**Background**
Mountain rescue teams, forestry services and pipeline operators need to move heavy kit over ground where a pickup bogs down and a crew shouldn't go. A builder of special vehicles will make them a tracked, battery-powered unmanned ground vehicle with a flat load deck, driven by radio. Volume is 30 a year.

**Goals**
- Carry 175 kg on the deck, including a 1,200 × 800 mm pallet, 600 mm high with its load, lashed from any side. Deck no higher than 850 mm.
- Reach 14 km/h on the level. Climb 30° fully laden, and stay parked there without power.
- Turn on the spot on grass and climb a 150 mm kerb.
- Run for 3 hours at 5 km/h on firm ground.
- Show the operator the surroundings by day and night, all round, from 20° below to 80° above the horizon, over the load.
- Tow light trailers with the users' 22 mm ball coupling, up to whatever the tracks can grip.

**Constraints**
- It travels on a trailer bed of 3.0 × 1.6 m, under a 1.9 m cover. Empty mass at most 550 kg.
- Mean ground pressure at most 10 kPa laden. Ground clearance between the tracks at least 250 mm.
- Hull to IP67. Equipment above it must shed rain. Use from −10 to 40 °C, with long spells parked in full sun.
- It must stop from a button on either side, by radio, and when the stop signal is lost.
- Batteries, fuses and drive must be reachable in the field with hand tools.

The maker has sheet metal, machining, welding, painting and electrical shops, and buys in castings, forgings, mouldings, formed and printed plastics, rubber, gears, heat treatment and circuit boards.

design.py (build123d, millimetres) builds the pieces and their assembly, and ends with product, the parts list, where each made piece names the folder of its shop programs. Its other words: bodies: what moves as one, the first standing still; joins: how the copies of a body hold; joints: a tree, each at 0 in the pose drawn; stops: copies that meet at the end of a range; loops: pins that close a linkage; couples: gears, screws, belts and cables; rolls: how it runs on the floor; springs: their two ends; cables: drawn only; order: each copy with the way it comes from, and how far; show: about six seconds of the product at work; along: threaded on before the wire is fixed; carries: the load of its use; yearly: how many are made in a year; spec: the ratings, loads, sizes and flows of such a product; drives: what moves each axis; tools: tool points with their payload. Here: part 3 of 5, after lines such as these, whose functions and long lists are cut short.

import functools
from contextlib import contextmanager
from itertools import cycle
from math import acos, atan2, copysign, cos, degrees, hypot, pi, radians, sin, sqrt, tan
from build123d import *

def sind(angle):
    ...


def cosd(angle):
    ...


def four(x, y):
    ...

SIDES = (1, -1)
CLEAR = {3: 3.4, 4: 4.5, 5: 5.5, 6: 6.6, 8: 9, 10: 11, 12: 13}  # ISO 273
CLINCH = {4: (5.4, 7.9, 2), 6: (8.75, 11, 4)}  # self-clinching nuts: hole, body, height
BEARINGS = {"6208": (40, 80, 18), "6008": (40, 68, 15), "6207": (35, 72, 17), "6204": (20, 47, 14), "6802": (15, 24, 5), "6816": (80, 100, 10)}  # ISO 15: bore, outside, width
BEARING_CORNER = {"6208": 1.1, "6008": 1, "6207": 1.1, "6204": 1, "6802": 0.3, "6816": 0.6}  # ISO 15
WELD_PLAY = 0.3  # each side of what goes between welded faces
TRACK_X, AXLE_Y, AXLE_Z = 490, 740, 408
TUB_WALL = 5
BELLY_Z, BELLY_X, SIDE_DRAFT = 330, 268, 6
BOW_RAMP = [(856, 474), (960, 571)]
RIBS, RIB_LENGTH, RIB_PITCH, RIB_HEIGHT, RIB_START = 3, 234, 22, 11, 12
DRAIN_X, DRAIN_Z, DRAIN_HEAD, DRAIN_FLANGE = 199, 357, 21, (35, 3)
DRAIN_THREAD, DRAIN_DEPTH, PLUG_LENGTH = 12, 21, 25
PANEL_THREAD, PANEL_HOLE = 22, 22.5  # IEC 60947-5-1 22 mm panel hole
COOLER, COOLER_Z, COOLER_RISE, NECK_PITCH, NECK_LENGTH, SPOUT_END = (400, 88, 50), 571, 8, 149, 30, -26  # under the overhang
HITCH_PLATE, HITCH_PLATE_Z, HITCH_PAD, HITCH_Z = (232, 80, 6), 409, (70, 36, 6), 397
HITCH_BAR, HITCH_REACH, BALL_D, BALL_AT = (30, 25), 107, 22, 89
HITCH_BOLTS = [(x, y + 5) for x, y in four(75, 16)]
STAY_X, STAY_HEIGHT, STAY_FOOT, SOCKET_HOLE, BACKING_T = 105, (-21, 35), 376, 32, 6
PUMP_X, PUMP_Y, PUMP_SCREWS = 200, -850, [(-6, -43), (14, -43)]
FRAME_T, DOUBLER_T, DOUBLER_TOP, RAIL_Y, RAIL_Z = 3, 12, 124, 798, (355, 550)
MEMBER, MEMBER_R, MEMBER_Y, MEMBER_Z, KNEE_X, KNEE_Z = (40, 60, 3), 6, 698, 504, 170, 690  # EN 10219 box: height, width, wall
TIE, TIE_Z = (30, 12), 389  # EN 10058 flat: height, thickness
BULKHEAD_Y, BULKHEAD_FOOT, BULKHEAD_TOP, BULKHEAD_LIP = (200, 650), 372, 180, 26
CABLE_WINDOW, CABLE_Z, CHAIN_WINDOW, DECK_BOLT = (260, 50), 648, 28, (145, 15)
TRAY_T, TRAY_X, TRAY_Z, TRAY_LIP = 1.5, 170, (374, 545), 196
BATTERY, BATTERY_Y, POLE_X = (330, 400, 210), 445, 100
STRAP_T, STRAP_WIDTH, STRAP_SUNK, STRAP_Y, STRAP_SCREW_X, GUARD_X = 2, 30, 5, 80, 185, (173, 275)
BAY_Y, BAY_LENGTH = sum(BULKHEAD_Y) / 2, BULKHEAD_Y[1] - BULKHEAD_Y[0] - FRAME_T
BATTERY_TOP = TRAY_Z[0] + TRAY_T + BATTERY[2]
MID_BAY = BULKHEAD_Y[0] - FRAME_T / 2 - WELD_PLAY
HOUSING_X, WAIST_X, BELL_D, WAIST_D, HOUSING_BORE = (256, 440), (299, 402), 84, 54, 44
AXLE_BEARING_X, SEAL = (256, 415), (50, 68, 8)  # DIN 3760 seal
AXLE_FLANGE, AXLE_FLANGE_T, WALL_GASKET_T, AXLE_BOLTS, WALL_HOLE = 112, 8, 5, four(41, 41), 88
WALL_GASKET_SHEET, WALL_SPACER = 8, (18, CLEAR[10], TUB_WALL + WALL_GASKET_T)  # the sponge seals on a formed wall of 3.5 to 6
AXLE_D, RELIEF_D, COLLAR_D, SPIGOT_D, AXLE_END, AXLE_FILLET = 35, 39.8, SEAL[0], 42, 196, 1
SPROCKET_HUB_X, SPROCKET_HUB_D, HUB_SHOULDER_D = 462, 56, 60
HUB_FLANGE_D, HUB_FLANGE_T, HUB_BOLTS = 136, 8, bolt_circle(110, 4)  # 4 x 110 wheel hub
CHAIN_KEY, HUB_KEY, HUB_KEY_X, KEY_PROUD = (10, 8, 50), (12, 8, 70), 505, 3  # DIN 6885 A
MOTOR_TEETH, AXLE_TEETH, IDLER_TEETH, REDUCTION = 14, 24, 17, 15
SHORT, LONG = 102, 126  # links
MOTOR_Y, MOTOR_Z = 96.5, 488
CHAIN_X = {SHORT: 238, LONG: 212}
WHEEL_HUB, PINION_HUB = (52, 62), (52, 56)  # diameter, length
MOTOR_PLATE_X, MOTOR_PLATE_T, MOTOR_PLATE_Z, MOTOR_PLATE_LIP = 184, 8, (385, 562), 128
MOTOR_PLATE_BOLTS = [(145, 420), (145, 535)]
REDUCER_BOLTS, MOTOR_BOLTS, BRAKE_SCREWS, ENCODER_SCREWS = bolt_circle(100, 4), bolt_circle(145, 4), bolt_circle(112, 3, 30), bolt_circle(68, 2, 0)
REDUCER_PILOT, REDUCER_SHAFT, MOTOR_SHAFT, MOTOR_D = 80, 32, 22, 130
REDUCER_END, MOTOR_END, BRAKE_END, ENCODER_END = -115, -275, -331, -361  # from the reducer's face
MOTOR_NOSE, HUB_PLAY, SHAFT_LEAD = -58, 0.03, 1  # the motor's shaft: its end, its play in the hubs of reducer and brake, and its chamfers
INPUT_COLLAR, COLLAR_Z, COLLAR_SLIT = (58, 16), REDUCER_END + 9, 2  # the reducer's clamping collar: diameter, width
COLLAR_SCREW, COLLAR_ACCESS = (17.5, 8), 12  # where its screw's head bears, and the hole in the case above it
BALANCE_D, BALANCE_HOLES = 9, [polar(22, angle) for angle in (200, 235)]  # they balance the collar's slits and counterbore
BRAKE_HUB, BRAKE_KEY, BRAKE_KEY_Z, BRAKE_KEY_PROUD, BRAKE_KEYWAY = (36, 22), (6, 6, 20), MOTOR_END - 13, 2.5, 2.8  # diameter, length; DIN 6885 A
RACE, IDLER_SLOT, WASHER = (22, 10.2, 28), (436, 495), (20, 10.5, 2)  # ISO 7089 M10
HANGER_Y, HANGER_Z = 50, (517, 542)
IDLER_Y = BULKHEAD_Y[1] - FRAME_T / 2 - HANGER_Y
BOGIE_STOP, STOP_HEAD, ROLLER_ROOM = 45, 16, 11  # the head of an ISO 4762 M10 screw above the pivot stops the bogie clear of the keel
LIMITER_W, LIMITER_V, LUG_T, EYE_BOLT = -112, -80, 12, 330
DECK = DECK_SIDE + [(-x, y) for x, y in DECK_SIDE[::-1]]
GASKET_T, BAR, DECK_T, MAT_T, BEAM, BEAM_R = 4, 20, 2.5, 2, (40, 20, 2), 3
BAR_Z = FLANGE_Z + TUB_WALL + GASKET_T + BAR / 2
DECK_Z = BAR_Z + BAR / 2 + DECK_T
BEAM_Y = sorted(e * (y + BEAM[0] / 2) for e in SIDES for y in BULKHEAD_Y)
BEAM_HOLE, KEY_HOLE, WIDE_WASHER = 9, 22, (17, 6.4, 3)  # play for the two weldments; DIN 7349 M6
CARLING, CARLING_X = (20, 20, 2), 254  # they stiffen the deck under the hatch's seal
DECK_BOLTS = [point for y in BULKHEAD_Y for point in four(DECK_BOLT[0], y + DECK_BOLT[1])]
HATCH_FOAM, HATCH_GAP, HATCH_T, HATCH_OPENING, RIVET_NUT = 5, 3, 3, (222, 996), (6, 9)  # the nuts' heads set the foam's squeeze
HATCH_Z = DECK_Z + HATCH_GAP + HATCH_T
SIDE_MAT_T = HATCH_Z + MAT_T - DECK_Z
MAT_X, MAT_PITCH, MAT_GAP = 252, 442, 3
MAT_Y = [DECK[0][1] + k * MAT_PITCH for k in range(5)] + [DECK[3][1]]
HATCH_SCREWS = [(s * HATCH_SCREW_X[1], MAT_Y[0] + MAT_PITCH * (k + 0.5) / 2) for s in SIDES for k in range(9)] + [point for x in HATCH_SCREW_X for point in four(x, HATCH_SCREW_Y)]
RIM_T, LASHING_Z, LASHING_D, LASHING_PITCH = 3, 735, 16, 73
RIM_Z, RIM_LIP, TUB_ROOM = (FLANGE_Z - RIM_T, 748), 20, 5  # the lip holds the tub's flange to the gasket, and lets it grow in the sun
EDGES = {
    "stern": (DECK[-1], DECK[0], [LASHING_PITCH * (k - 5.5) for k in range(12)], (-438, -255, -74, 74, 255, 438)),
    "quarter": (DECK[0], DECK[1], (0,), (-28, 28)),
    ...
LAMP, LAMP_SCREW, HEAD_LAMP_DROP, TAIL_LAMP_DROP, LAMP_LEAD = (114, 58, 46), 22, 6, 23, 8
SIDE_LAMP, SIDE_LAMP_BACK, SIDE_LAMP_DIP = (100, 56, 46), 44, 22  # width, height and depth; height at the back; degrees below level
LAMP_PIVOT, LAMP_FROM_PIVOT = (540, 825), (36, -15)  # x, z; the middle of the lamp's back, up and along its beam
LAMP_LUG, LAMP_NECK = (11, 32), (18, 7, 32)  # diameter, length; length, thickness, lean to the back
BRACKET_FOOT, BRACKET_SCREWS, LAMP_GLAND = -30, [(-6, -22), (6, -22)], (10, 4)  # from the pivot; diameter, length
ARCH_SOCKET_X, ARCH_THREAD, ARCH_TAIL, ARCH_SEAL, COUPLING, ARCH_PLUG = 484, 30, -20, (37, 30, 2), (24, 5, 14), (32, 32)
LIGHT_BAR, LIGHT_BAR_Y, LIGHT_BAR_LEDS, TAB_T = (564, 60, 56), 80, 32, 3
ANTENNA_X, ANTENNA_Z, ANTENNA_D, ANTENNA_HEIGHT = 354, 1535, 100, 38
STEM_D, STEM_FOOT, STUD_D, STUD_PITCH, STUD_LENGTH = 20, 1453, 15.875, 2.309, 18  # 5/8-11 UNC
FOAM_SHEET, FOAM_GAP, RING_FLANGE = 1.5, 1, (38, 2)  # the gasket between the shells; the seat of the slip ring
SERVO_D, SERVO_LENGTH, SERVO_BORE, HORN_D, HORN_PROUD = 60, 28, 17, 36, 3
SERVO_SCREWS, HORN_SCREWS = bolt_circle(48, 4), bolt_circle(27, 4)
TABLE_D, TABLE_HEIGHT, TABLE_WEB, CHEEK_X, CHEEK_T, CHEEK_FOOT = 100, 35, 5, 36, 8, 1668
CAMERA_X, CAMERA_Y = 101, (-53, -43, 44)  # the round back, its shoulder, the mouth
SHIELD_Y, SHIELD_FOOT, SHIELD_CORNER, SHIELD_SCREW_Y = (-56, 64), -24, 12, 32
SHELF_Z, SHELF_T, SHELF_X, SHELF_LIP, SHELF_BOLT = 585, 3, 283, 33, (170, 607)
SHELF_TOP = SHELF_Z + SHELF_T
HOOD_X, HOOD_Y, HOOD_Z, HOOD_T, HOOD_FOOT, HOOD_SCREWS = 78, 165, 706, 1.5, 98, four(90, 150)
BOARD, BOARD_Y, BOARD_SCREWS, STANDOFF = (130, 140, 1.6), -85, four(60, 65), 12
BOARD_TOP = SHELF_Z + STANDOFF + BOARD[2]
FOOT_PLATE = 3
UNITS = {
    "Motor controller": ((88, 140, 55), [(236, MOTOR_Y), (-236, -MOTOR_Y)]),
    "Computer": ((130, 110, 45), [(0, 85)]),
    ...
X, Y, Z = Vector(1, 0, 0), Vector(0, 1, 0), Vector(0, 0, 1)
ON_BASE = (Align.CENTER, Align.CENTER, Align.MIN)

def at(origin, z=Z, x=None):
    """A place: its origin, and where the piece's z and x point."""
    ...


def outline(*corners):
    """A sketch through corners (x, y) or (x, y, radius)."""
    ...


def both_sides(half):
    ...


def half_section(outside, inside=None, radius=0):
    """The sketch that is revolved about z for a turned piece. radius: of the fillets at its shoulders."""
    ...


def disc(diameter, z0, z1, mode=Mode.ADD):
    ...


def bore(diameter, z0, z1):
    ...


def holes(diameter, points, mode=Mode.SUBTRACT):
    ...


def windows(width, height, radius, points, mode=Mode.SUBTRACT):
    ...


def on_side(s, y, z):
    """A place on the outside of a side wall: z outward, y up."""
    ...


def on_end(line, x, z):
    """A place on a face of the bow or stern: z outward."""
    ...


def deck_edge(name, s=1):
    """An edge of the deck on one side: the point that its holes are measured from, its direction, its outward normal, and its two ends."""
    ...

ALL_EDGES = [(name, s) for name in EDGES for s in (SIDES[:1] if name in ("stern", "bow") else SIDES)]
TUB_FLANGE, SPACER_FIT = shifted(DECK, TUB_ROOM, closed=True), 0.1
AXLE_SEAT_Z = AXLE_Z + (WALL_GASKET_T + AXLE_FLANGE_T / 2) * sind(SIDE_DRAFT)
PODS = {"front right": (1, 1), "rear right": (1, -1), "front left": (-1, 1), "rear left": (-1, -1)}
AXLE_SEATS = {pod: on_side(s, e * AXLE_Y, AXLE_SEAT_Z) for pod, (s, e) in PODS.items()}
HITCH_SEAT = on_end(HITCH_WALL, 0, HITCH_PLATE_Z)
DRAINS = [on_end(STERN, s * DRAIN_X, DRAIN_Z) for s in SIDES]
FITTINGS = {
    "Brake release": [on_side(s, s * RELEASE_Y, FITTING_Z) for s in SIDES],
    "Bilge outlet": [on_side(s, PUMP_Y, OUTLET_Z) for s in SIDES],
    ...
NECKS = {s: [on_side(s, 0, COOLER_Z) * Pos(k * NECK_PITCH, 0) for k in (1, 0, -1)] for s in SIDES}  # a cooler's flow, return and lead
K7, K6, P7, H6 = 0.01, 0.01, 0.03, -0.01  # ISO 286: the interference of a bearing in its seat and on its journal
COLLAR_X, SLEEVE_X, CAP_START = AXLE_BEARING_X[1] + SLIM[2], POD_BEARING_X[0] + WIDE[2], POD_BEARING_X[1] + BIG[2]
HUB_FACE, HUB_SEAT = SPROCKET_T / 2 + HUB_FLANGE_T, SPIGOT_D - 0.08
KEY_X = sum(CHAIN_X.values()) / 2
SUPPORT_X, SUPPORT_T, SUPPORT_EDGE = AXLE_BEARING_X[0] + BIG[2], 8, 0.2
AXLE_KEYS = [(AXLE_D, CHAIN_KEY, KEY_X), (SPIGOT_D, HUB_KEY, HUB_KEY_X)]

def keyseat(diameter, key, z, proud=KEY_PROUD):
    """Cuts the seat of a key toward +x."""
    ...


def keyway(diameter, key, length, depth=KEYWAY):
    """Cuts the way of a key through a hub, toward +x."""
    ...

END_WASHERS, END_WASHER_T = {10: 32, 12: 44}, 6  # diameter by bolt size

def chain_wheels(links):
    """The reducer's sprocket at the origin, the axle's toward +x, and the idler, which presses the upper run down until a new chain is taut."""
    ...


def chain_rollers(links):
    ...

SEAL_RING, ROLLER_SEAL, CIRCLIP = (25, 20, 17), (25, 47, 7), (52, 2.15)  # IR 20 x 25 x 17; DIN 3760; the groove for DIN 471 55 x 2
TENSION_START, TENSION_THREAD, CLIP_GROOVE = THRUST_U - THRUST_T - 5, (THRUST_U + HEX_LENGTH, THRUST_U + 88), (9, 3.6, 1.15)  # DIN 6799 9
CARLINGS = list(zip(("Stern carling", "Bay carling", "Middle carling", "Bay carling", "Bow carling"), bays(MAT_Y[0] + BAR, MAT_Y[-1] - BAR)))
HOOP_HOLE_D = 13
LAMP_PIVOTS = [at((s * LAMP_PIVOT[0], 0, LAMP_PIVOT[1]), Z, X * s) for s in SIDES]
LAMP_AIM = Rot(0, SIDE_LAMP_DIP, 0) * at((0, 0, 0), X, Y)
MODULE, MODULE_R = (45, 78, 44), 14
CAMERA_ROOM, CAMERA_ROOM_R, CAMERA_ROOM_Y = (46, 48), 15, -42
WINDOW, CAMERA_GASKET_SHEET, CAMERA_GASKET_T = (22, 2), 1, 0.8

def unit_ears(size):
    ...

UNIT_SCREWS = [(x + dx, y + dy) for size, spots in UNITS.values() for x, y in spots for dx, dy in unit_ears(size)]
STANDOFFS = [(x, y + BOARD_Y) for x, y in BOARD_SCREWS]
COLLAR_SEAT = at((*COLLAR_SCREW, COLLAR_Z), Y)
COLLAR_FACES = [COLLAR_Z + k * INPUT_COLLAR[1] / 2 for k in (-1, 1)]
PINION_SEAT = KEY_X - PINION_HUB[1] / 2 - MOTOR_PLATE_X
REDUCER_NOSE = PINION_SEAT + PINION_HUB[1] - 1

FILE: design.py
def make_reducer_input():
    """Its collar is slit, and the half under the screw's head is cut free of the hub, so that the screw draws it shut on the motor's shaft."""
    with BuildPart() as hub:
        disc(44.9, COLLAR_FACES[1], -52)
        disc(INPUT_COLLAR[0], *COLLAR_FACES)
        bore(MOTOR_SHAFT + HUB_PLAY, REDUCER_END, MOTOR_NOSE + 2)
        chamfer(hub.edges().group_by(Axis.Z)[0].sort_by(SortBy.RADIUS)[0], SHAFT_LEAD / 2)
        with Locations((0, 0, COLLAR_FACES[0])):
            Box(INPUT_COLLAR[0], COLLAR_SLIT, INPUT_COLLAR[1], align=(Align.MIN, Align.CENTER, Align.MIN), mode=Mode.SUBTRACT)
        with Locations((0, 0, COLLAR_FACES[1])):
            Box(INPUT_COLLAR[0], INPUT_COLLAR[0], COLLAR_SLIT, align=(Align.CENTER, Align.MIN, Align.MIN), mode=Mode.SUBTRACT)
        with Locations(COLLAR_SEAT):
            bore(CAP_HEAD[6][0] + 1, 0, INPUT_COLLAR[0])
            bore(CLEAR[6], -COLLAR_SCREW[1], 0)
            bore(6, -INPUT_COLLAR[0], 0)
        with Locations(*BALANCE_HOLES):
            bore(BALANCE_D, *COLLAR_FACES)
    return hub.part


# Leads of a drive: where each lies across its motor, and how high above that it enters the controller
ENCODER_HUB_D, ENCODER_BORE, ENCODER_SET_Z = 30, 12, BRAKE_END - 12
ENCODER_SET = at((0, 0, ENCODER_SET_Z), -Y)
PHASE_Y, PHASE_Z, PHASE_ENTRY, ENCODER_LEAD, ENCODER_ENTRY, BRAKE_LEAD, SOCKET = (-12, 0, 12), 78, 130, (-22, 22, ENCODER_END + 12), 122, (30, 60, BRAKE_END + 12), 4
SENSOR_Y, SENSOR_ENTRY, TERMINAL_FACE, BRAKE_LEVER = -24, 140, MOTOR_END + 20, (-34, 76, BRAKE_END + 26)
JACKET_PORTS, COLD_PLATE_PORTS, SPOUT_D = [(45, 60), (68, 32)], [(-45, 145), (45, 145)], 8


def lead_socket():
    """A lead's keyed socket, with its plug."""
    with BuildPart() as socket:
        disc(10.5, -8, SOCKET)
        with Locations((0, 5, 0)):
            Box(2, 2, SOCKET, align=ON_BASE)
    return socket.part


def make_motor_stator():
    """Its water jacket has two spouts; the terminal box has three phases and the winding's thermistor."""
    with BuildPart() as stator:
        disc(MOTOR_D - 4, MOTOR_END, REDUCER_END)
        with BuildSketch(Plane.XY.offset(REDUCER_END)):
            RectangleRounded(MOTOR_D, MOTOR_D, 12)
        extrude(amount=-10)
        with Locations((SENSOR_Y / 4, MOTOR_D / 2 + 4, TERMINAL_FACE)):
            Box(50, 34, 45, align=ON_BASE)
        with Locations(*[at((y, PHASE_Z, TERMINAL_FACE), -Z) for y in (*PHASE_Y, SENSOR_Y)]):
            add(lead_socket())
        with Locations(*JACKET_PORTS):
            disc(30, TERMINAL_FACE, TERMINAL_FACE + 25)
            disc(SPOUT_D, TERMINAL_FACE - SOCKET, TERMINAL_FACE)
        bore(79, MOTOR_END + 24.9, REDUCER_END - 24.9)
        bore(MOTOR_SHAFT + 0.1, MOTOR_END, REDUCER_END)
        with Locations(*MOTOR_BOLTS):
            bore(CLEAR[8], REDUCER_END - 10, REDUCER_END)
        with Locations(*BRAKE_SCREWS):
            bore(6, MOTOR_END, MOTOR_END + 14)
    return stator.part


def make_motor_rotor():
    with BuildPart() as rotor:
        disc(MOTOR_SHAFT, BRAKE_END, MOTOR_NOSE)
        chamfer(rotor.edges().filter_by(GeomType.CIRCLE), SHAFT_LEAD)
        disc(78, MOTOR_END + 25, REDUCER_END - 25)
        disc(ENCODER_BORE + H6, ENCODER_END + 6, BRAKE_END)
        keyseat(MOTOR_SHAFT, BRAKE_KEY, BRAKE_KEY_Z, BRAKE_KEY_PROUD)
    return rotor.part


def make_brake():
    with BuildPart() as brake:
        disc(128, BRAKE_END, MOTOR_END)
        with Locations(at(BRAKE_LEVER, -Y)):  # the hand release, with its cable stop
            Box(10, 16, 30, align=ON_BASE)
        with Locations(at(BRAKE_LEAD, Y)):
            add(lead_socket())
        bore(78, MOTOR_END - 14.1, MOTOR_END - 5.9)
        bore(BRAKE_HUB[0] + 4, BRAKE_KEY_Z - BRAKE_HUB[1] / 2 - 2, MOTOR_END)
        bore(MOTOR_SHAFT + 4, BRAKE_END, MOTOR_END)
        with Locations(*BRAKE_SCREWS):
            bore(CLEAR[6], BRAKE_END, MOTOR_END)
        with Locations(*ENCODER_SCREWS):
            bore(3, BRAKE_END, BRAKE_END + 9)
    return brake.part


def make_brake_disc():
    """Its hub slides on the motor's key, so that the disc floats between the brake's two faces."""
    with BuildPart() as lining:
        disc(76, MOTOR_END - 14, MOTOR_END - 6)
        with Locations((0, 0, BRAKE_KEY_Z)):
            Cylinder(BRAKE_HUB[0] / 2, BRAKE_HUB[1])
        bore(MOTOR_SHAFT + HUB_PLAY, BRAKE_END, MOTOR_END)
        chamfer(lining.edges().filter_by(GeomType.CIRCLE).group_by(SortBy.RADIUS)[0], SHAFT_LEAD / 2)
        with Locations((0, 0, BRAKE_END)):
            keyway(MOTOR_SHAFT, BRAKE_KEY, MOTOR_END - BRAKE_END, BRAKE_KEYWAY)
    return lining.part


def make_encoder():
    with BuildPart() as encoder:
        disc(58, ENCODER_END, BRAKE_END)
        disc(76, BRAKE_END - 3, BRAKE_END)
        with Locations(at(ENCODER_LEAD, Y)):
            add(lead_socket())
        bore(ENCODER_HUB_D + 0.1, ENCODER_END + 5, BRAKE_END - 3.9)
        bore(14, BRAKE_END - 4, BRAKE_END)
        bore(MOTOR_SHAFT + 4, BRAKE_END - 1, BRAKE_END)
        with Locations(ENCODER_SET):
            bore(CLEAR[4], 0, 30)
        with Locations(*ENCODER_SCREWS):
            bore(CLEAR[3], BRAKE_END - 3, BRAKE_END)
    return encoder.part


def make_encoder_hub():
    with BuildPart() as hub:
        disc(ENCODER_HUB_D, ENCODER_END + 6, BRAKE_END - 4)
        bore(ENCODER_BORE, ENCODER_END, BRAKE_END)
        with Locations(ENCODER_SET):
            bore(4, 0, ENCODER_HUB_D / 2)
    return hub.part


def make_servo_case():
    with BuildPart() as case:
        disc(SERVO_D, 0, SERVO_LENGTH - 1)
        bore(SERVO_BORE, 0, SERVO_LENGTH)
        bore(HORN_D + 0.1, SERVO_LENGTH - 6.1, SERVO_LENGTH)
        with Locations(*SERVO_SCREWS):
            bore(4, 0, 10)
    return case.part


def make_servo_output():
    with BuildPart() as horn:
        disc(HORN_D, SERVO_LENGTH - 6, SERVO_LENGTH + HORN_PROUD)
        chamfer(horn.edges().sort_by(Axis.Z)[-1], 0.6)
        bore(SERVO_BORE, 0, SERVO_LENGTH + HORN_PROUD)
        with Locations(*HORN_SCREWS):
            bore(3, SERVO_LENGTH - 4, SERVO_LENGTH + HORN_PROUD)
    return horn.part


RING_D, RING_SOCKET, RING_TOP = SERVO_BORE - 0.5, -7, SERVO_LENGTH + HORN_PROUD + TABLE_WEB


def make_slip_ring():
    """Stands in the pan servo's bore, with its flange under the servo."""
    with BuildPart() as stator:
        disc(RING_D, RING_SOCKET, SERVO_LENGTH)
        with BuildSketch():
            SlotOverall(RING_FLANGE[0] - 0.2, RING_D + 1)
        extrude(amount=-RING_FLANGE[1])
        bore(12.1, 1.9, SERVO_LENGTH - 3.9)
        bore(8.1, 2, SERVO_LENGTH)
    return stator.part

def make_slip_ring_rotor():
    with BuildPart() as rotor:
        disc(12, 2, SERVO_LENGTH - 4)
        disc(8, 2, RING_TOP)
        disc(SERVO_BORE - 0.06, RING_TOP - TABLE_WEB, RING_TOP)
    return rotor.part


MODULE_PLUG, MODULE_X = (-MODULE[0] / 2 + 4, 0, 0), (CAMERA_ROOM[0] - MODULE[0]) / 2  # it lies against the housing's outer wall


def make_camera_module(height):
    with BuildPart() as module:
        Box(*MODULE)
        fillet(module.edges().filter_by(Axis.Y), MODULE_R)
        with Locations(at((-MODULE_X, 0, height), Y)):
            disc(WINDOW[0], 0, CAMERA_Y[2] - 3)
        with Locations(Plane.YZ):
            bore(8, -MODULE[0], MODULE_PLUG[0])
            with Locations(*both_sides([(SHIELD_SCREW_Y, 0)])):
                bore(4, MODULE[0] / 2 - 8, MODULE[0])
    return module.part


def make_disc(diameter, thickness):
    with BuildPart() as piece:
        disc(diameter, 0, thickness)
    return piece.part


def led_housing(size, columns):
    """A finned lamp with two rows of round reflectors behind a screwed bezel; its back is z = 0."""
    width, height, depth = size
    cell = ((width - 14) / columns, (height - 18) / 2)
    with BuildPart() as lamp:
        with BuildSketch():
            RectangleRounded(width, height, 8)
        extrude(amount=depth)
        fillet(lamp.edges().group_by(Axis.Z)[-1], 1)
        with BuildSketch(Plane.XY.offset(depth - 9)):
            Rectangle(width, height)
            RectangleRounded(width - 2, height - 2, 7, mode=Mode.SUBTRACT)
        extrude(amount=1, mode=Mode.SUBTRACT)
        with BuildSketch(Plane.XY.offset(depth)):
            RectangleRounded(width - 12, height - 14, 4)
            with GridLocations((width - 20) / (columns // 3), height - 8, columns // 3 + 1, 2):
                RegularPolygon(1.8, 6)
        extrude(amount=-2, mode=Mode.SUBTRACT)
        with Locations((0, 0, depth - 9)), GridLocations(*cell, columns, 2):
            Cone(3, cell[0] / 2 - 0.3, 7, align=ON_BASE, mode=Mode.SUBTRACT)
        with Locations((0, -18), (0, -10), (0, 14)):
            Box(width - 20, 3, 16, mode=Mode.SUBTRACT)
    return lamp.part


def make_light_bar():
    with BuildPart() as bar:
        add(led_housing(LIGHT_BAR, LIGHT_BAR_LEDS))
        with Locations(*[at((s * LIGHT_BAR[0] / 2, 0, LIGHT_BAR[2] / 2), X * s) for s in SIDES]):
            bore(6, -11, 0)
    return bar.part


def make_lamp(drop):
    with BuildPart() as lamp:
        add(led_housing(LAMP, 6))
        with Locations(*both_sides([(LAMP_SCREW, drop)])):
            bore(6, 0, 10)
    return lamp.part


def make_side_work_lamp():
    """About its pivot, the x axis: it tapers to the back, and stands on a lug at its lower rear edge."""
    (_, height, depth), (up, back) = SIDE_LAMP, LAMP_FROM_PIVOT
    with BuildPart() as lamp:
        with Locations((0, up, back)):
            add(led_housing(SIDE_LAMP, 6))
            disc(LAMP_GLAND[0], -LAMP_GLAND[1], 0)
        for k in SIDES:
            split(bisect_by=Plane((0, up + k * SIDE_LAMP_BACK / 2, back), z_dir=(0, k * (depth - 4), (SIDE_LAMP_BACK - height) / 2)), keep=Keep.BOTTOM)
        with BuildSketch(Plane.YZ):
            Circle(LAMP_LUG[0] / 2)
            Rectangle(*LAMP_NECK[:2], rotation=-LAMP_NECK[2], align=(Align.MIN, Align.CENTER))
        extrude(amount=LAMP_LUG[1] / 2, both=True)
        with Locations(Plane.YZ):
            Hole(CLEAR[5] / 2)
    return lamp.part


def make_antenna():
    radius = ANTENNA_D / 2
    with BuildPart() as antenna:
        revolve(Plane.XZ * outline((0, 0), (radius, 0, 4), (radius, 10, 3), (radius - 7, 13), (radius - 22, ANTENNA_HEIGHT, 8), (0, ANTENNA_HEIGHT)), Axis.Z)
        with BuildPart(mode=Mode.PRIVATE) as rib:
            extrude(Plane.XZ * outline((20, 9), (radius - 1, 9), (radius - 19, ANTENNA_HEIGHT - 1, 4), (20, ANTENNA_HEIGHT - 1)), 3, both=True)
        with PolarLocations(0, 6):
            add(rib.part)
        bore(STUD_D, 0, STUD_LENGTH + 2)
        bore(STUD_D + 1.2, 0, 5)
    return antenna.part


POST_D, POST = 16, 12  # a terminal post


def make_battery():
    with BuildPart() as battery:
        with BuildSketch():
            RectangleRounded(*BATTERY[:2], 12)
        extrude(amount=BATTERY[2])
        chamfer(battery.edges().group_by(Axis.Z)[0], 3)
        with Locations(*both_sides([(POLE_X, 0, BATTERY[2])])):
            disc(26, 0, POST)
        with Locations(*[(0, s * 160, BATTERY[2]) for s in SIDES]):
            Box(120, 35, 40, mode=Mode.SUBTRACT)
        with Locations(*[(0, s * STRAP_Y, BATTERY[2]) for s in SIDES]):
            Box(BATTERY[0], STRAP_WIDTH + 0.5, 2 * STRAP_SUNK, mode=Mode.SUBTRACT)
    return battery.part


POSTS = {  # terminal posts and sockets on top of each unit, from its middle
    "Motor controller": {"plus": (15, -50), "minus": (15, 50), "key": (15, 0), "can": (-25, -50)},
    "Computer": {"supply": (0, -40), "antenna right": (45, -30), "antenna left": (-45, -40), "camera left": (-45, -15), "camera right": (-45, 10), "radio": (-45, 35)},
    "Stop receiver": {"loop": (-20, 0), "radio": (20, 0)},
    "Converter": {"plus": (-15, -40), "minus": (0, 40), "out": (15, -40)},
    "Contactor": {"in": (15, -12), "out": (15, 12), "coil": (-18, -12)},
    "Fuse holder": {"in": (0, 36), "charger": (0, 12), "converter": (0, -12), "out": (0, -36)},
    "Bus bar": {f"stud {k}": (0, 24 * (k - 2)) for k in range(5)},
}


def make_unit(name):
    """A cased unit with two ears and its posts."""
    size = UNITS[name][0]
    with BuildPart() as unit:
        with BuildSketch():
            RectangleRounded(*size[:2], 5)
        extrude(amount=size[2])
        with BuildSketch():
            RectangleRounded(size[0] - 10, size[1] + 26, 4)
            holes(CLEAR[4], unit_ears(size))
        extrude(amount=FOOT_PLATE)
        with Locations(*POSTS[name].values()):
            disc(POST_D, size[2], size[2] + POST)
        if name == "Motor controller":
            entries = [(y, PHASE_ENTRY) for y in PHASE_Y] + [(ENCODER_LEAD[0], ENCODER_ENTRY), (SENSOR_Y, SENSOR_ENTRY)]
            with Locations(*[at((-size[0] / 2, -y, MOTOR_Z + z - SHELF_TOP), -X) for y, z in entries]):
                add(lead_socket())
            with Locations(*[at((-size[0] / 2, -y, MOTOR_Z + z - SHELF_TOP), -X) for y, z in COLD_PLATE_PORTS]):
                disc(SPOUT_D, 0, SOCKET)
    return unit.part


PUMP_FOOT, PUMP_HEIGHT, PUMP_SPOUT = BELLY_Z + TUB_WALL + 2, 90, 108


def pump_screws(s):
    """The screws of a pump, from its foot."""
    return [(HITCH_SEAT * Pos(s * STAY_X, y, z)).position - Vector(s * PUMP_X, PUMP_Y, PUMP_FOOT) for y, z in PUMP_SCREWS]


def make_bilge_pump(s):
    with BuildPart() as pump:
        disc(58, 0, 24)
        disc(50, 0, PUMP_HEIGHT)
        disc(13, 0, PUMP_SPOUT)
        with PolarLocations(28, 12):
            Box(6, 5, 24, mode=Mode.SUBTRACT)
        with Locations((s * (STAY_X - PUMP_X) / 2, 0, 58)):
            Box(PUMP_X - STAY_X, 16, 40, align=ON_BASE)
        with Locations(*[at(point, X * s) for point in pump_screws(s)]):
            bore(6, 0, 15)
    return pump.part


PANEL_SEAL, DRAIN_SEAL, SEAL_GAP, NECK_THREAD = (29, PANEL_THREAD, 2), (DRAIN_HEAD, DRAIN_THREAD, 2), 1.6, -14
FITTING_SHAPES = {  # diameter, from, to; the wall's outside is z = 0
    "Stop button": [(29, SEAL_GAP, 5), (16, 5, 11), (40, 11, 20), (PANEL_THREAD, -16, SEAL_GAP), (20, -30, -16)],
    "Brake release": [(29, SEAL_GAP, 5), (10, 5, 20), (34, 20, 26), (PANEL_THREAD, -14, SEAL_GAP), (12, -30, -14)],
    "Bilge outlet": [(32, SEAL_GAP, 5), (PANEL_THREAD, -14, SEAL_GAP), (13, -28, -14)],
    "Charging socket": [(32, SEAL_GAP, 4), (28, 4, 14), (PANEL_THREAD, -16, SEAL_GAP), (19, -34, -16)],
    "Vent": [(29, SEAL_GAP, 9), (PANEL_THREAD, -14, SEAL_GAP)],
    "Isolator": [(19, 10, 26), (PANEL_THREAD, -TUB_WALL - SEAL_GAP, 10), (34, -12, -TUB_WALL - SEAL_GAP), (50, -46, -12)],
}


def make_fitting(name):
    with BuildPart() as fitting:
        for step in FITTING_SHAPES[name]:
            disc(*step)
        fillet(fitting.edges().sort_by(Axis.Z)[-1], 2)
        if name == "Bilge outlet":
            Hole(5)
    return fitting.part


def make_cooler():
    """Radiator, fans, pump and tank in one case, on three necks through the tub's wall: coolant out at +x, back in the middle, the lead at -x."""
    length, height, depth = COOLER
    with BuildPart() as cooler:
        with BuildSketch(Plane.XY.offset(NECK_LENGTH)):
            windows(length, height, 6, [(0, COOLER_RISE)], Mode.ADD)
        extrude(amount=depth)
        with Locations((0, COOLER_RISE, NECK_LENGTH + depth)), GridLocations(height, 8, 4, 9):
            Box(height - 8, 4, 6, mode=Mode.SUBTRACT)
        with GridLocations(NECK_PITCH, 0, 3, 1):
            disc(PANEL_SEAL[0], SEAL_GAP, NECK_LENGTH)
            disc(PANEL_THREAD, NECK_THREAD, SEAL_GAP)
            disc(SPOUT_D, SPOUT_END, NECK_THREAD)
    return cooler.part


def make_hitch_ball():
    with BuildPart() as ball:
        disc(12, -20, 0)
        hexagon(19, 0, 5)
        disc(12, 5, 18)
        with Locations((0, 0, 23)):
            Sphere(BALL_D / 2)
        split(bisect_by=Plane.XY.offset(22 + BALL_D / 2), keep=Keep.BOTTOM)
    return ball.part


# ---------------------------------------------------------------- standard parts
HEX = {5: (8, 3.5, 4.7), 6: (10, 4, 5.2), 8: (13, 5.3, 6.8), 10: (16, 6.4, 8.4), 12: (18, 7.5, 10.8)}  # across flats, bolt's head, nut
CAP_HEAD = {3: (5.5, 2.5), 4: (7, 3), 5: (8.5, 4), 6: (10, 5), 8: (13, 6), 10: (STOP_HEAD, 8)}  # diameter, key
BUTTON_HEAD = {4: (7.6, 2.5), 5: (9.5, 3), 6: (10.5, 4), 8: (14, 5)}  # diameter, key


def hexagon(across, z0, z1, mode=Mode.ADD):
    with BuildSketch(Plane.XY.offset(z0)) as sketch:
        RegularPolygon(across / 2, 6, major_radius=False)
    extrude(sketch.sketch, z1 - z0, mode=mode)


def make_screw(standard, size, length):
    with BuildPart() as screw:
        disc(size, -length, 0)
        chamfer(screw.edges().sort_by(Axis.Z)[0], min(0.12 * size, 0.6))
        if standard == "ISO4017":
            hexagon(HEX[size][0], 0, HEX[size][1])
        elif standard == "ISO4762":
            disc(CAP_HEAD[size][0], 0, size)
            hexagon(CAP_HEAD[size][1], 0.45 * size, size, Mode.SUBTRACT)
        elif standard == "ISO7380":
            (head, key), height = BUTTON_HEAD[size], 0.55 * size
            with BuildSketch(Plane.XZ):
                with BuildLine():
                    Polyline((0.21 * head, height), (0, height), (0, 0), (head / 2, 0), (head / 2, 0.15 * height))
                    RadiusArc((head / 2, 0.15 * height), (0.21 * head, height), -0.7 * head)
                make_face()
            revolve(axis=Axis.Z)
            hexagon(key, 0.4 * height, height, Mode.SUBTRACT)
        elif standard == "ISO10642":
            Cone(size / 2, 1.12 * size, 0.62 * size, align=(Align.CENTER, Align.CENTER, Align.MAX))
            hexagon(0.625 * size, -0.44 * size, 0, Mode.SUBTRACT)
        else:
            hexagon(size / 2, -size / 2, 0, Mode.SUBTRACT)
    return screw.part


def make_lock_nut(size):
    across, _, height = HEX[size]
    with BuildPart() as nut:
        hexagon(across, 0, height)
        with Locations((0, 0, height)):
            Cone(0.47 * across, 0.4 * across, 0.3 * size, align=ON_BASE)
        Hole(size / 2)
    return nut.part


def make_thin_nut(size, across, height):
    with BuildPart() as nut:
        hexagon(across, 0, height)
        Hole(size / 2)
    return nut.part


def make_ring(outside, inside, length):
    with BuildPart() as piece:
        disc(outside, 0, length)
        Hole(inside / 2)
    return piece.part


def make_spacer(hole, inside, length):
    return make_ring(hole + SPACER_FIT, inside, length)


SEALING_BOLTS = {6: (30, 12, 1), 10: (35, 19, 1.5)}  # length; its washer's diameter and thickness


def make_sealing_bolt(size):
    length, washer, thickness = SEALING_BOLTS[size]
    with BuildPart() as bolt:
        disc(washer, 0, thickness)
        with Locations((0, 0, thickness)):
            add(make_screw("ISO4017", size, length))
    return bolt.part


def make_seal(shaft, outside, width):
    with BuildPart() as seal:
        revolve(half_section([(outside, 0), (outside, width)], [(outside - 3, 0), (outside - 3, width - 1.5), (shaft + 3.5, width - 1.5), (shaft + 2, 1), (shaft, 1), (shaft, 2), (shaft + 1.5, width)]), Axis.Z)
    return seal.part


def make_bearing_ring(number, inner):
    shaft, outside, width = BEARINGS[number]
    race = shaft + 0.32 * (outside - shaft)
    with BuildPart() as piece:
        disc(race if inner else outside, 0, width)
        Hole(shaft / 2 if inner else race / 2 + 0.05)
        chamfer(piece.edges().filter_by(GeomType.CIRCLE).group_by(SortBy.RADIUS)[0 if inner else -1], BEARING_CORNER[number])
    return piece.part


def make_key(width, height, length):
    with BuildPart() as key:
        with BuildSketch():
            SlotOverall(length, width)
        extrude(amount=height)
    return key.part


GROMMET_GRIP = 0.5  # by which a grommet is larger than its hole


def make_hoop_grommet():
    with BuildPart() as grommet:
        disc(HOOP_HOLE_D + GROMMET_GRIP, -3, 0)
        disc(HOOP_HOLE_D + 3, 0, 1)
        Hole(HOOP_HOLE_D / 2 - 1)
    return grommet.part


def make_arch_socket():
    with BuildPart() as socket:
        disc(ARCH_THREAD, ARCH_TAIL, SEAL_GAP)
        disc(ARCH_SEAL[0], SEAL_GAP, COUPLING[1])
        disc(*COUPLING)
    return socket.part


def make_arch_plug():
    with BuildPart() as plug:  # its coupling ring and body are drawn as one
        disc(ARCH_PLUG[0], COUPLING[1], ARCH_PLUG[1])
        fillet(plug.edges().sort_by(Axis.Z)[-1], 2)
        bore(*COUPLING[:2], COUPLING[2] + 2)
    return plug.part


def make_clinch_nut(size):
    shank, body, height = CLINCH[size]
    with BuildPart() as nut:
        disc(body, 0, height)
        disc(shank, -0.9, 0)
        Hole(size / 2)
    return nut.part


def make_rivet_nut():
    with BuildPart() as nut:  # drawn before it is upset
        disc(RIVET_NUT[0], -14, 0)
        disc(RIVET_NUT[1], 0, HATCH_GAP)
        bore(4, -11, HATCH_GAP)
        bore(CLEAR[4], -3, HATCH_GAP)
    return nut.part


def make_circlip():
    eyes = [(CIRCLIP[0] / 2 + 3, s * 6) for s in SIDES]
    with BuildPart() as clip:
        with BuildSketch():
            holes(CIRCLIP[0] + 8, [(-1, 0)], Mode.ADD)
            holes(7.5, eyes, Mode.ADD)
            holes(2.5, eyes)
            holes(CIRCLIP[0], [(0, 0)])
            Rectangle(CIRCLIP[0], 6, align=(Align.MIN, Align.CENTER), mode=Mode.SUBTRACT)
        extrude(amount=2)
    return clip.part


def make_e_clip():
    with BuildPart() as clip:
        with BuildSketch():
            Circle(18.5 / 2)
            Circle(CLIP_GROOVE[0] / 2, mode=Mode.SUBTRACT)
            Rectangle(10, 7.4, align=(Align.MIN, Align.CENTER), mode=Mode.SUBTRACT)
        extrude(amount=1.1)
    return clip.part


SHOULDER = LUG_T + 0.2  # ISO 7379


def make_shoulder_screw():
    with BuildPart() as screw:
        disc(8, -13, 0)
        disc(9.98, 0, SHOULDER)
        disc(16, SHOULDER, SHOULDER + 7)
        hexagon(5, SHOULDER + 3, SHOULDER + 7, Mode.SUBTRACT)
    return screw.part


def make_eye_bolt():
    with BuildPart() as bolt:
        Cylinder(10, LUG_T)
        with Locations(Plane.YZ):
            disc(10, 0, EYE_BOLT)
        Hole(10.05 / 2)
    return bolt.part


def make_drain_plug():
    with BuildPart() as plug:
        disc(DRAIN_THREAD, -PLUG_LENGTH, 0)
        disc(DRAIN_HEAD, 0, 2)
        hexagon(6, -4, 2, Mode.SUBTRACT)
    return plug.part


# ---------------------------------------------------------------- where each copy goes, in the order of assembly
PLACES, ANCHORS, CHAIN_IDLERS, BODIES, JOINS, STEPS = {}, {}, {}, {"hull": []}, [], [[]]
JOINTS, STOPS, LOOPS, COUPLES, SPRINGS, DRIVES, ROAD_WHEELS = [], [], [], [], [], [], []
SCREWS = {"Bolt": "ISO4017", "Cap screw": "ISO4762", "Button screw": "ISO7380", "Sunk screw": "ISO10642", "Set screw": "ISO4026"}


def copy_of(piece, place, body="hull"):
    PLACES.setdefault(piece, []).append(place)
    BODIES.setdefault(body, []).append(f"{piece}-{len(PLACES[piece])}")
    return BODIES[body][-1]


def step(names, way=None, **words):
    """way: from the place outward, as far as the copies travel; or a list of such moves."""
    moves = {} if way is None else {"path": way} if isinstance(way, list) else {"from": way.normalized(), "travel": round(way.length)}
    STEPS[-1].append({"put": names, **moves, **words})


def join(how, names, others):
    JOINS.extend([a, b, how] for a in ([names] if isinstance(names, str) else names) for b in ([others] if isinstance(others, str) else others))


def put(piece, places, way=None, body="hull", **joins):
    """One step of assembly; weld=, press= and the like name what the copies are joined to."""
    names = [copy_of(piece, place, body) for place in (places if isinstance(places, list) else [places])]
    step(names, way)
    for how, others in joins.items():
        join(how, names, others)
    return names if isinstance(places, list) else names[0]


def out_of(place):
    return Plane(place).z_dir


def fasten(piece, places, body="hull", clear=2):
    """Screws or nuts, each along its own axis. Screws that go into tapped metal are set with thread locker, which also seals them."""
    ways, travel = {}, int(piece.partition("x")[2] or 20) + clear
    for place in places:
        ways.setdefault(tuple(round(c, 4) for c in out_of(place)), []).append(place)
    return [name for group in ways.values() for name in put(piece, group, out_of(group[0]) * travel, body)]


def bearing(number, place, travel, inner, outer):
    """It comes from along its own z. inner, outer: the body of that ring, and the copy that it is pressed to."""
    rings = [copy_of(f"Bearing {number} {which}", place, body) for which, (body, _) in (("inner", inner), ("outer", outer))]
    step(rings, out_of(place) * travel)
    for name, (_, seat) in zip(rings, (inner, outer)):
        join("press", name, seat or [])
    return rings[0]


@contextmanager
def aside(name, way):
    """Builds a group on the bench, then puts it in."""
    STEPS.append([])
    yield
    steps = STEPS.pop()
    STEPS[-1].append({"group": name, "steps": steps})
    step(["@" + name], way)


def joint(moves, on, place, axis=X, kind="hinge", **words):
    JOINTS.append({"name": moves, "type": kind, "on": on, "moves": moves, "at": place.position, "axis": axis, **words})


def end_bolt(place, size, body, *sideways):
    put({10: "Shaft washer", 12: "Axle washer"}[size], place, [out_of(place) * 10, *sideways], body)
    fasten(f"Bolt M{size}x25", [place * Pos(0, 0, END_WASHER_T)], body)


def half_turn(s):
    return Rot(0, 0, 0 if s > 0 else 180)


def turned_over(s):
    return Rot(0, 0 if s > 0 else 180, 0)


def wall_gasket(piece, seat, bolts):
    put("Wall spacer", [seat * Pos(x, y, -TUB_WALL) for x, y in bolts], out_of(seat) * 10, press="Tub-1")
    put(piece, seat * Pos(0, 0, (WALL_GASKET_T - WALL_GASKET_SHEET) / 2), out_of(seat) * 10)


INWARD = Rot(180, 0, 0)
LINKS = {pod: LONG if s == e else SHORT for pod, (s, e) in PODS.items()}


def build_chain_idler(pod, cheek):
    (s, e), links, slide, wheel = PODS[pod], LINKS[pod], f"{pod} chain tensioner", f"{pod} chain idler"
    u, v, _ = chain_wheels(links)[2]
    roller = min(chain_rollers(links), key=lambda station: hypot(station[0] - u, station[1] - v))
    centre = Vector(s * CHAIN_X[links], e * IDLER_Y, MOTOR_Z + v)
    inner, outer = [at(centre + X * k * (RACE[2] / 2 + FRAME_T), X * k) for k in (-s, s)]
    CHAIN_IDLERS[pod] = copy_of("Chain idler", at(centre, X, Y * e * (roller[0] - u) + Z * (roller[1] - v)), wheel)
    step([copy_of("Chain idler race", at(centre - X * RACE[2] / 2, X), slide), CHAIN_IDLERS[pod]], Z * 100)
    put("Washer M10", outer, Z * 100, slide)
    put("Lock nut M10", outer * Pos(0, 0, WASHER[2]), Z * 100, slide)  # held in a ring spanner between cheek and rail
    washer = put("Washer M10", inner, out_of(inner) * 15, slide)
    bolt = put("Bolt M10x50", inner * Pos(0, 0, WASHER[2]), [out_of(inner) * 105, Z * 100], slide)
    travel = [z - centre.Z for z in IDLER_SLOT]
    joint(slide, "hull", Pos(centre), Z, "slide", range=travel, holds_by=[washer, cheek])
    joint(wheel, slide, Pos(centre))
    STOPS.extend({"joint": slide, "at": end, "between": [bolt, cheek]} for end in travel)


def build_bay(e):
    """A battery's tray between its bulkheads, with the cheeks for a chain idler on each side."""
    with aside(f"battery bay {e:+}", -X * 30):
        tray, hangers, cheeks = put("Battery tray", half_turn(e) * Pos(0, BAY_Y)), {}, {}
        put("Clinch nut M6", [Pos(x, e * BATTERY_Y + y, TRAY_Z[1] - TRAY_T) * INWARD for x, y in four(STRAP_SCREW_X, STRAP_Y)], -Z * 10, press=tray)
        walls = [put(piece, at((0, e * y, 0), -Y * e, X * e), Y * e * k * 30, weld=tray) for piece, y, k in zip(("Inner bulkhead", "Outer bulkhead"), BULKHEAD_Y, (-1, 1))]
        for wall, y in zip(walls, BULKHEAD_Y):
            put("Clinch nut M6", [Pos(s * DECK_BOLT[0], e * (y + DECK_BOLT[1]), BAR_Z - BAR / 2 - FRAME_T) * INWARD for s in SIDES], -Z * 10, press=wall)
        for pod, (s, end) in PODS.items():
            if end == e:
                hangers[s] = put("Idler hanger", at((0, e * (IDLER_Y - HANGER_Y - FRAME_T / 2), 0), -Y * s, X * s), X * s * 120, weld=tray)
                cheeks[pod] = put("Idler cheek", [at((s * CHAIN_X[LINKS[pod]] + k * (RACE[2] + FRAME_T) / 2, e * IDLER_Y, 0), X, Y) for k in (-s, s)], Z * 130, weld=[hangers[s], walls[1]])
    return walls, hangers, cheeks


def build_hull():
    tub = put("Tub", Location())
    ramp = on_end(BOW_RAMP, 0, BOW_RAMP[0][1])
    for k in range(RIBS):
        put("Bow rib", ramp * Pos(0, -RIB_START - (k + 1) * RIB_PITCH), out_of(ramp) * 30, weld=tub)  # hot-gas weld
    for drain in DRAINS:
        put("Drain bung", drain * Pos(0, 0, -DRAIN_DEPTH), out_of(drain) * 30, weld=tub)  # spin weld
        put("Drain seal", drain * Pos(0, 0, DRAIN_FLANGE[1] + (SEAL_GAP - DRAIN_SEAL[2]) / 2), out_of(drain) * 10)
        put("Drain plug", drain * Pos(0, 0, DRAIN_FLANGE[1] + SEAL_GAP), out_of(drain) * 30)
    with aside("inner frame", Z * 400):  # MIG welds
        seats = [on_side(s, 0, AXLE_SEAT_Z) * Pos(0, 0, -TUB_WALL - FRAME_T) for s in SIDES]
        rails = {1: put("Rail", seats[0])}
        halves = {e: build_bay(e) for e in SIDES}
        rails[-1] = put("Rail", seats[1], -X * 30)
        for e, (walls, hangers, _) in halves.items():
            for s in SIDES:
                join("weld", rails[s], [*walls, hangers[s]])
            doublers = [put("Axle doubler", AXLE_SEATS[pod] * Pos(0, 0, -TUB_WALL - FRAME_T - DOUBLER_T / 2) * turned_over(s * e), Y * e * 30, weld=[rails[s], walls[1]])
                        for pod, (s, end) in PODS.items() if end == e]
            tie = put("Axle tie", at((0, e * (BULKHEAD_Y[1] + (FRAME_T + TIE[1]) / 2), TIE_Z), -Y), [Z * 20, Y * e * 150], weld=[*doublers, walls[1]])
            member = put("Cross member", at((0, e * MEMBER_Y, MEMBER_Z), -Y), [Z * 60, Y * e * 30], weld=doublers)
            put("Knee", [at((s * KNEE_X, 0, 0), X * e, Y * e) for s in SIDES], Y * e * 90, weld=[member, walls[1]])
            if e < 0:
                stays = put("Hitch stay", [at((s * (STAY_X - FRAME_T / 2), 0, 0), X, Y) for s in SIDES], -Y * 160, weld=[member, tie, walls[1]])
                put("Hitch backing", HITCH_SEAT * Pos(0, 0, -TUB_WALL - BACKING_T), -Y * 10, weld=stays)
        for _, _, cheeks in halves.values():
            for pod, (cheek, _) in cheeks.items():
                build_chain_idler(pod, cheek)
    seat, way = HITCH_SEAT * Pos(0, 0, WALL_GASKET_T), out_of(HITCH_SEAT) * 30
    wall_gasket("Hitch gasket", HITCH_SEAT, HITCH_BOLTS)
    with aside("hitch", way):
        pad_place = seat * Pos(0, HITCH_Z - HITCH_PLATE_Z, HITCH_PLATE[2])
        pad = put("Hitch pad", pad_place, way, weld=put("Hitch plate", seat))
        put("Hitch bar", pad_place * Pos(0, 0, HITCH_PAD[2]), way, weld=pad)
        fasten("Hitch ball", [pad_place * at((0, HITCH_BAR[1] / 2, HITCH_PAD[2] + BALL_AT), Y)])
    fasten("Sunk screw M8x35", [seat * Pos(x, y, HITCH_PLATE[2]) for x, y in HITCH_BOLTS])  # heads bedded in sealant, which isn't drawn
    fasten("Lock nut M8", [HITCH_SEAT * Pos(x, y, -TUB_WALL - BACKING_T) * INWARD for x, y in HITCH_BOLTS])


def keyway_angle(links):
    """Where an axle's key stands: toward the roller nearest the top of its sprocket."""
    x, y, radius = chain_wheels(links)[1]
    v, u = max((v, u) for u, v, _ in chain_rollers(links) if hypot(u - x, v - y) < radius + 1e-6)
    return degrees(atan2(v - y, u - x))


def build_axle(pod):
    (s, e), seat, links, axle = PODS[pod], AXLE_SEATS[pod], LINKS[pod], f"{pod} axle"
    out, key_way = X * s, Y * e * cosd(keyway_angle(links)) + Z * sind(keyway_angle(links))

    def on_axle(x, k=1, toward=Z):
        return at((s * x, e * AXLE_Y, AXLE_Z), out * k, toward)

    wall_gasket("Axle gasket", seat, AXLE_BOLTS)
    with aside(f"{pod} housing", out * 110):  # pressed together on the bench
        housing = put("Axle housing", on_axle(HOUSING_X[0]))
        put("Axle flange", seat * Pos(0, 0, WALL_GASKET_T), -out * 45, weld=housing)
        ANCHORS[pod] = put("Anchor arm", on_axle(TRACK_X + LIMITER_W + LUG_T, s, Y), -Z * 30, weld=housing)
        with aside(axle, out * 260):
            shaft = put("Drive axle", on_axle(AXLE_END, 1, key_way), None, axle)
            bearing("6008", on_axle(COLLAR_X, -1), 240, (axle, shaft), ("hull", housing))
        put("Support ring", on_axle(SUPPORT_X), -out * 90, axle)
        bearing("6207", on_axle(SUPPORT_X, -1), 80, (axle, shaft), ("hull", housing))
        put("Axle seal", on_axle(HOUSING_X[1] - SEAL[2]), out * 230, press=housing)
        for piece, (diameter, key, x) in zip(("Axle key", "Hub key"), AXLE_KEYS):
            put(piece, on_axle(x, 1, key_way) * at((diameter / 2 + KEY_PROUD - key[1], 0, 0), X, Z), key_way * 15, axle)
    put("Sealing bolt M10", [seat * Pos(x, y, WALL_GASKET_T + AXLE_FLANGE_T) for x, y in AXLE_BOLTS], out_of(seat) * 37)
    k, round_member = 1 if links == SHORT else -1, [Y * e * 30 + Z * 20, Y * e * 24 + Z * 46]
    sprocket = put("Axle sprocket", on_axle(KEY_X - k * WHEEL_HUB[1] / 2, k, key_way), [-out * (HOUSING_X[0] - AXLE_END + 1), *round_member], axle)
    end_bolt(on_axle(KEY_X - WHEEL_HUB[1] / 2, -1), 12, axle, *round_member)
    with aside(f"{pod} hub", out * 200):
        hub = put("Sprocket hub", on_axle(SPROCKET_HUB_X, 1, key_way), None, axle)
        put("Hub flange", on_axle(TRACK_X - HUB_FACE), out * 100, axle, weld=hub)
        fasten("Bolt M12x60", [on_axle(TRACK_X - HUB_FACE, -1) * Pos(x, y) for x, y in HUB_BOLTS], axle)
    joint(axle, "hull", on_axle(TRACK_X))
    return sprocket


def build_drive(side, s, wheels):
    drive, rotor, out = f"{side} drive", f"{side} rotor", X * s
    face = half_turn(s) * at((MOTOR_PLATE_X, -MOTOR_Y, MOTOR_Z), X, Y)
    keyed = face * Rot(0, 0, 90)
    with aside(drive, Z * 330):
        put("Motor plate", half_turn(s))
        reducer = [copy_of("Reducer case", face), copy_of("Reducer output", keyed, drive), copy_of("Reducer input", face, rotor)]
        step(reducer, -out * 75)
        fasten("Cap screw M8x20", [face * Pos(x, y, MOTOR_PLATE_T) for x, y in REDUCER_BOLTS])
        motor = [copy_of("Motor stator", face), copy_of("Motor rotor", keyed, rotor)]
        step(motor, -out * 60)
        for x, y in MOTOR_BOLTS:
            fasten("Cap screw M8x20", [face * Pos(x, y, REDUCER_END - 10) * INWARD])
        fasten("Cap screw M6x20", [face * COLLAR_SEAT], rotor, clear=MOTOR_D / 2)  # class 12.9, 16 N m, on a dry shaft
        join("clamp", reducer[2], motor[1])
        put("Brake key", keyed * at((MOTOR_SHAFT / 2 + BRAKE_KEY_PROUD - BRAKE_KEY[1], 0, BRAKE_KEY_Z), X, Z), Z * 15, rotor)
        for fixed, moving, screw, points, z in (("Brake", "Brake disc", "Cap screw M6x65", BRAKE_SCREWS, BRAKE_END), ("Encoder", "Encoder hub", "Cap screw M3x10", ENCODER_SCREWS, BRAKE_END - 3)):
            unit = [copy_of(fixed, face), copy_of(moving, keyed if fixed == "Brake" else face, rotor)]
            step(unit, -out * 80)
            fasten(screw, [face * Pos(x, y, z) * INWARD for x, y in points])
        fasten("Set screw M4x5", [face * ENCODER_SET * Pos(0, 0, (ENCODER_BORE + H6) / 2 + 5)], rotor, clear=20)
        put("Axle key", keyed * at((REDUCER_SHAFT / 2 + KEY_PROUD - CHAIN_KEY[1], 0, KEY_X - MOTOR_PLATE_X), X, Z), Z * 15, drive)
        pinion = put("Motor sprocket", keyed * Pos(0, 0, PINION_SEAT), out * 60, drive)
        end_bolt(face * Pos(0, 0, REDUCER_NOSE + 1), 12, drive)
    bolts = [at((s * x, e * MID_BAY, z), Y * e) for e in SIDES for x, z in MOTOR_PLATE_BOLTS]
    fasten("Bolt M8x25", [place * Pos(0, 0, WELD_PLAY + FRAME_T) for place in bolts], clear=BULKHEAD_LIP)
    for place in bolts:
        put("Lock nut M8", place * Pos(0, 0, -MOTOR_PLATE_T) * INWARD, [-out_of(place) * 15, out * 25])
    joint(drive, "hull", face)
    joint(rotor, "hull", face)
    COUPLES.append({"follows": rotor, "drive": drive, "ratio": REDUCTION, "between": [reducer[2], reducer[1]], "unit": True})
    DRIVES.append({"joint": drive, "by": motor, "rated": 200, "peak": 320, "speed": 2400, "brake": True})  # 14.3 N m, and 22.7 of the motor's 25 N m, as the controllers cap it; 15:1, 94 %; 3 kW from 2000 to 6000 rpm
    for pod, (pod_side, e) in PODS.items():
        if pod_side == s:
            links, piece = (LONG, "Long chain") if s == e else (SHORT, "Short chain")
            chain = copy_of(piece, at((s * CHAIN_X[links], -s * MOTOR_Y, MOTOR_Z), X * e, Y * e))
            step([chain], in_place="threaded")
            COUPLES.append({"follows": f"{pod} axle", "drive": drive, "between": [wheels[pod], pinion], "belt": chain})
            COUPLES.append({"follows": f"{pod} chain idler", "drive": drive, "between": [CHAIN_IDLERS[pod], pinion], "belt": chain, "crossed": True})

def panel_fitting(piece, place, necks=None, from_inside=False):
    """A fitting through a wall of 5 mm, with a seal and a nut on each neck."""
    necks, way = necks or [place], out_of(place) * (-1 if from_inside else 1)
    seal_z = (-TUB_WALL - SEAL_GAP / 2 if from_inside else SEAL_GAP / 2) - PANEL_SEAL[2] / 2
    put("Panel seal", [neck * Pos(0, 0, seal_z) for neck in necks], way * 10)
    put(piece, place, way * 35)
    put("Panel nut", [neck if from_inside else neck * Pos(0, 0, -TUB_WALL) * INWARD for neck in necks], -way * 30)


def build_equipment():
    for necks in NECKS.values():
        panel_fitting("Cooler", necks[1], necks)
    for s, piece in zip(SIDES, ("Right bilge pump", "Left bilge pump")):
        put(piece, Pos(s * PUMP_X, PUMP_Y, PUMP_FOOT), Z * 370)
        fasten("Bolt M6x16", [HITCH_SEAT * at((s * (STAY_X - FRAME_T), y, z), -X * s) for y, z in PUMP_SCREWS])
    put("Battery", [Pos(0, e * BATTERY_Y, TRAY_Z[0] + TRAY_T) for e in SIDES], Z * 330)
    put("Chain guard", [half_turn(e) * Pos(s * STRAP_SCREW_X, BATTERY_Y, TRAY_Z[1] + STRAP_T / 2) * turned_over(s) for e in SIDES for s in SIDES], Z * 160)
    straps = [e * BATTERY_Y + k * STRAP_Y for e in SIDES for k in SIDES]
    put("Battery strap", [Pos(0, y, BATTERY_TOP - STRAP_SUNK) for y in straps], Z * 160)
    fasten("Bolt M6x12", [Pos(s * STRAP_SCREW_X, y, TRAY_Z[1] + 2 * STRAP_T) for y in straps for s in SIDES])
    with aside("equipment", Z * 130):
        shelf = put("Equipment shelf", Pos(0, 0, SHELF_Z))
        put("Clinch nut M4", [Pos(x, y, SHELF_Z) * INWARD for x, y in UNIT_SCREWS + HOOD_SCREWS], -Z * 10, press=shelf)
        put("Standoff M3", [Pos(x, y, SHELF_Z) for x, y in STANDOFFS], -Z * 15, press=shelf)
        put("Control board", Pos(0, BOARD_Y, BOARD_TOP - BOARD[2]), Z * 10)
        fasten("Cap screw M3x10", [Pos(x, y, BOARD_TOP) for x, y in STANDOFFS])
        for piece, (_, spots) in UNITS.items():
            put(piece, [Pos(x, y, SHELF_TOP) * half_turn(s) for (x, y), s in zip(spots, SIDES)], Z * 40)
        fasten("Cap screw M4x10", [Pos(x, y, SHELF_TOP + FOOT_PLATE) for x, y in UNIT_SCREWS])
        put("Electronics hood", Pos(0, 0, SHELF_TOP), Z * 70)
        fasten("Cap screw M4x10", [Pos(x, y, SHELF_TOP + HOOD_T) for x, y in HOOD_SCREWS])
    bolts = [at((x, y, SHELF_BOLT[1]), Y * y) for x, y in four(SHELF_BOLT[0], MID_BAY)]
    fasten("Bolt M6x16", [place * Pos(0, 0, WELD_PLAY + FRAME_T) for place in bolts], clear=BULKHEAD_LIP)
    fasten("Lock nut M6", [place * Pos(0, 0, -SHELF_T) * INWARD for place in bolts])
    for piece, places in FITTINGS.items():
        for place in places:
            panel_fitting(piece, place, from_inside=piece == "Isolator")


LAMP_SEATS = {"lamp head": at((0, DECK[3][1] + RIM_T, BAR_Z), Y, -X), "lamp tail": at((0, DECK[0][1] - RIM_T, BAR_Z), -Y, X),
              **{f"lamp {side}": pivot * LAMP_AIM * Pos(0, *LAMP_FROM_PIVOT) for side, pivot in zip(("right", "left"), LAMP_PIVOTS)}}


def build_deck():
    with aside("deck", Z * 40):  # TIG welds, unbroken round the edge
        plate, bars = put("Deck plate", Pos(0, 0, DECK_Z - DECK_T)), {}
        for name, s in ALL_EDGES:
            zero, way, out, _ = deck_edge(name, s)
            bars[name, s] = put(f"{name.title()} bar", at(zero + Z * BAR_Z, Z * s, way), -Z * 30, weld=plate)
        for a, b in zip(EDGES, list(EDGES)[1:]):
            for s in SIDES:
                join("weld", *[bars.get((name, s), bars[name, 1]) for name in (a, b)])
        beams = put("Deck beam", [Pos(0, y, BAR_Z) * half_turn(y) for y in BEAM_Y], -Z * 30, weld=[plate, bars["side", 1], bars["side", -1]])
        beams = [bars["stern", 1], *beams, bars["bow", 1]]
        for k, (piece, ends) in enumerate(CARLINGS):
            put(piece, [at((s * CARLING_X, sum(ends) / 2, BAR_Z), Z, Y) for s in SIDES], -Z * 30, weld=[plate, *beams[k:k + 2]])
        for row, piece in enumerate(("Quarter mat", "Side mat", "Arch mat", "Side mat", "Cheek mat")):
            put(piece, [Pos(0, MAT_Y[row], DECK_Z + SIDE_MAT_T / 2) * turned_over(s) for s in SIDES], Z * 30, glue=plate)
        put("Rivet nut", [Pos(x, y, DECK_Z) for x, y in HATCH_SCREWS], Z * 30, crimp=plate)
        sockets = [Pos(s * ARCH_SOCKET_X, 0, DECK_Z) for s in SIDES]
        put("Socket seal", [place * Pos(0, 0, (SEAL_GAP - ARCH_SEAL[2]) / 2) for place in sockets], Z * 10)
        put("Arch socket", sockets, Z * 30)
        fasten("Socket nut", [place * Pos(0, 0, -DECK_T) * INWARD for place in sockets])
        join("glue", *[put("Deck gasket", Pos(0, 0, BAR_Z - (BAR + GASKET_T) / 2) * turned_over(s), -Z * 10, glue=bars["side", s]) for s in SIDES])
    seats = [Pos(x, y, BAR_Z - BAR / 2 + BEAM[2]) for x, y in DECK_BOLTS]
    put("Wide washer M6", seats, Z * 25)
    fasten("Cap screw M6x16", [seat * Pos(0, 0, WIDE_WASHER[2]) for seat in seats], clear=BAR)
    for name, s in ALL_EDGES:
        zero, way, out, _ = deck_edge(name, s)
        for piece in ((f"{name.title()} rim",) if name != "side" else ("Aft rim", "Fore rim") if s > 0 else ("Left aft rim", "Left fore rim")):
            put(piece, at(zero + Z * BAR_Z + out * RIM_T / 2, out, way * s), out * RIM_LIP)
        fasten("Button screw M6x12", [at(zero + Z * BAR_Z + way * along + out * RIM_T, out) for along in EDGES[name][3]])
    for piece, end, seat, drop in (("Work lamp", "bow", LAMP_SEATS["lamp head"], HEAD_LAMP_DROP), ("Tail lamp", "stern", LAMP_SEATS["lamp tail"], TAIL_LAMP_DROP)):
        put("Lamp grommet", seat * Pos(0, 0, -RIM_T - BAR), -out_of(seat) * 15, press=bars[end, 1])
        put(piece, seat * Pos(0, -drop), out_of(seat) * 10)
        put("Sealing bolt M6", [seat * Pos(s * LAMP_SCREW, 0, -RIM_T - BAR) * INWARD for s in SIDES], -out_of(seat) * 70)
    put("Hatch gasket", Pos(0, 0, DECK_Z + HATCH_GAP / 2), Z * 30)
    with aside("hatch", Z * 30):
        hatch = put("Hatch", Pos(0, 0, HATCH_Z - HATCH_T))
        put("Hatch grip", [Pos(0, y, HATCH_Z) * half_turn(y) * Pos(0, -2 * MAT_GAP) for y in (MAT_Y[0], MAT_Y[-1])], Z * 10, weld=hatch)
        for y, piece in zip(MAT_Y, ["Stern mat", *["Centre mat"] * 3, "Bow mat"]):
            put(piece, Pos(0, y, HATCH_Z + MAT_T / 2), Z * 30, glue=hatch)
    fasten("Sunk screw M4x16", [Pos(x, y, HATCH_Z) for x, y in HATCH_SCREWS], clear=20)
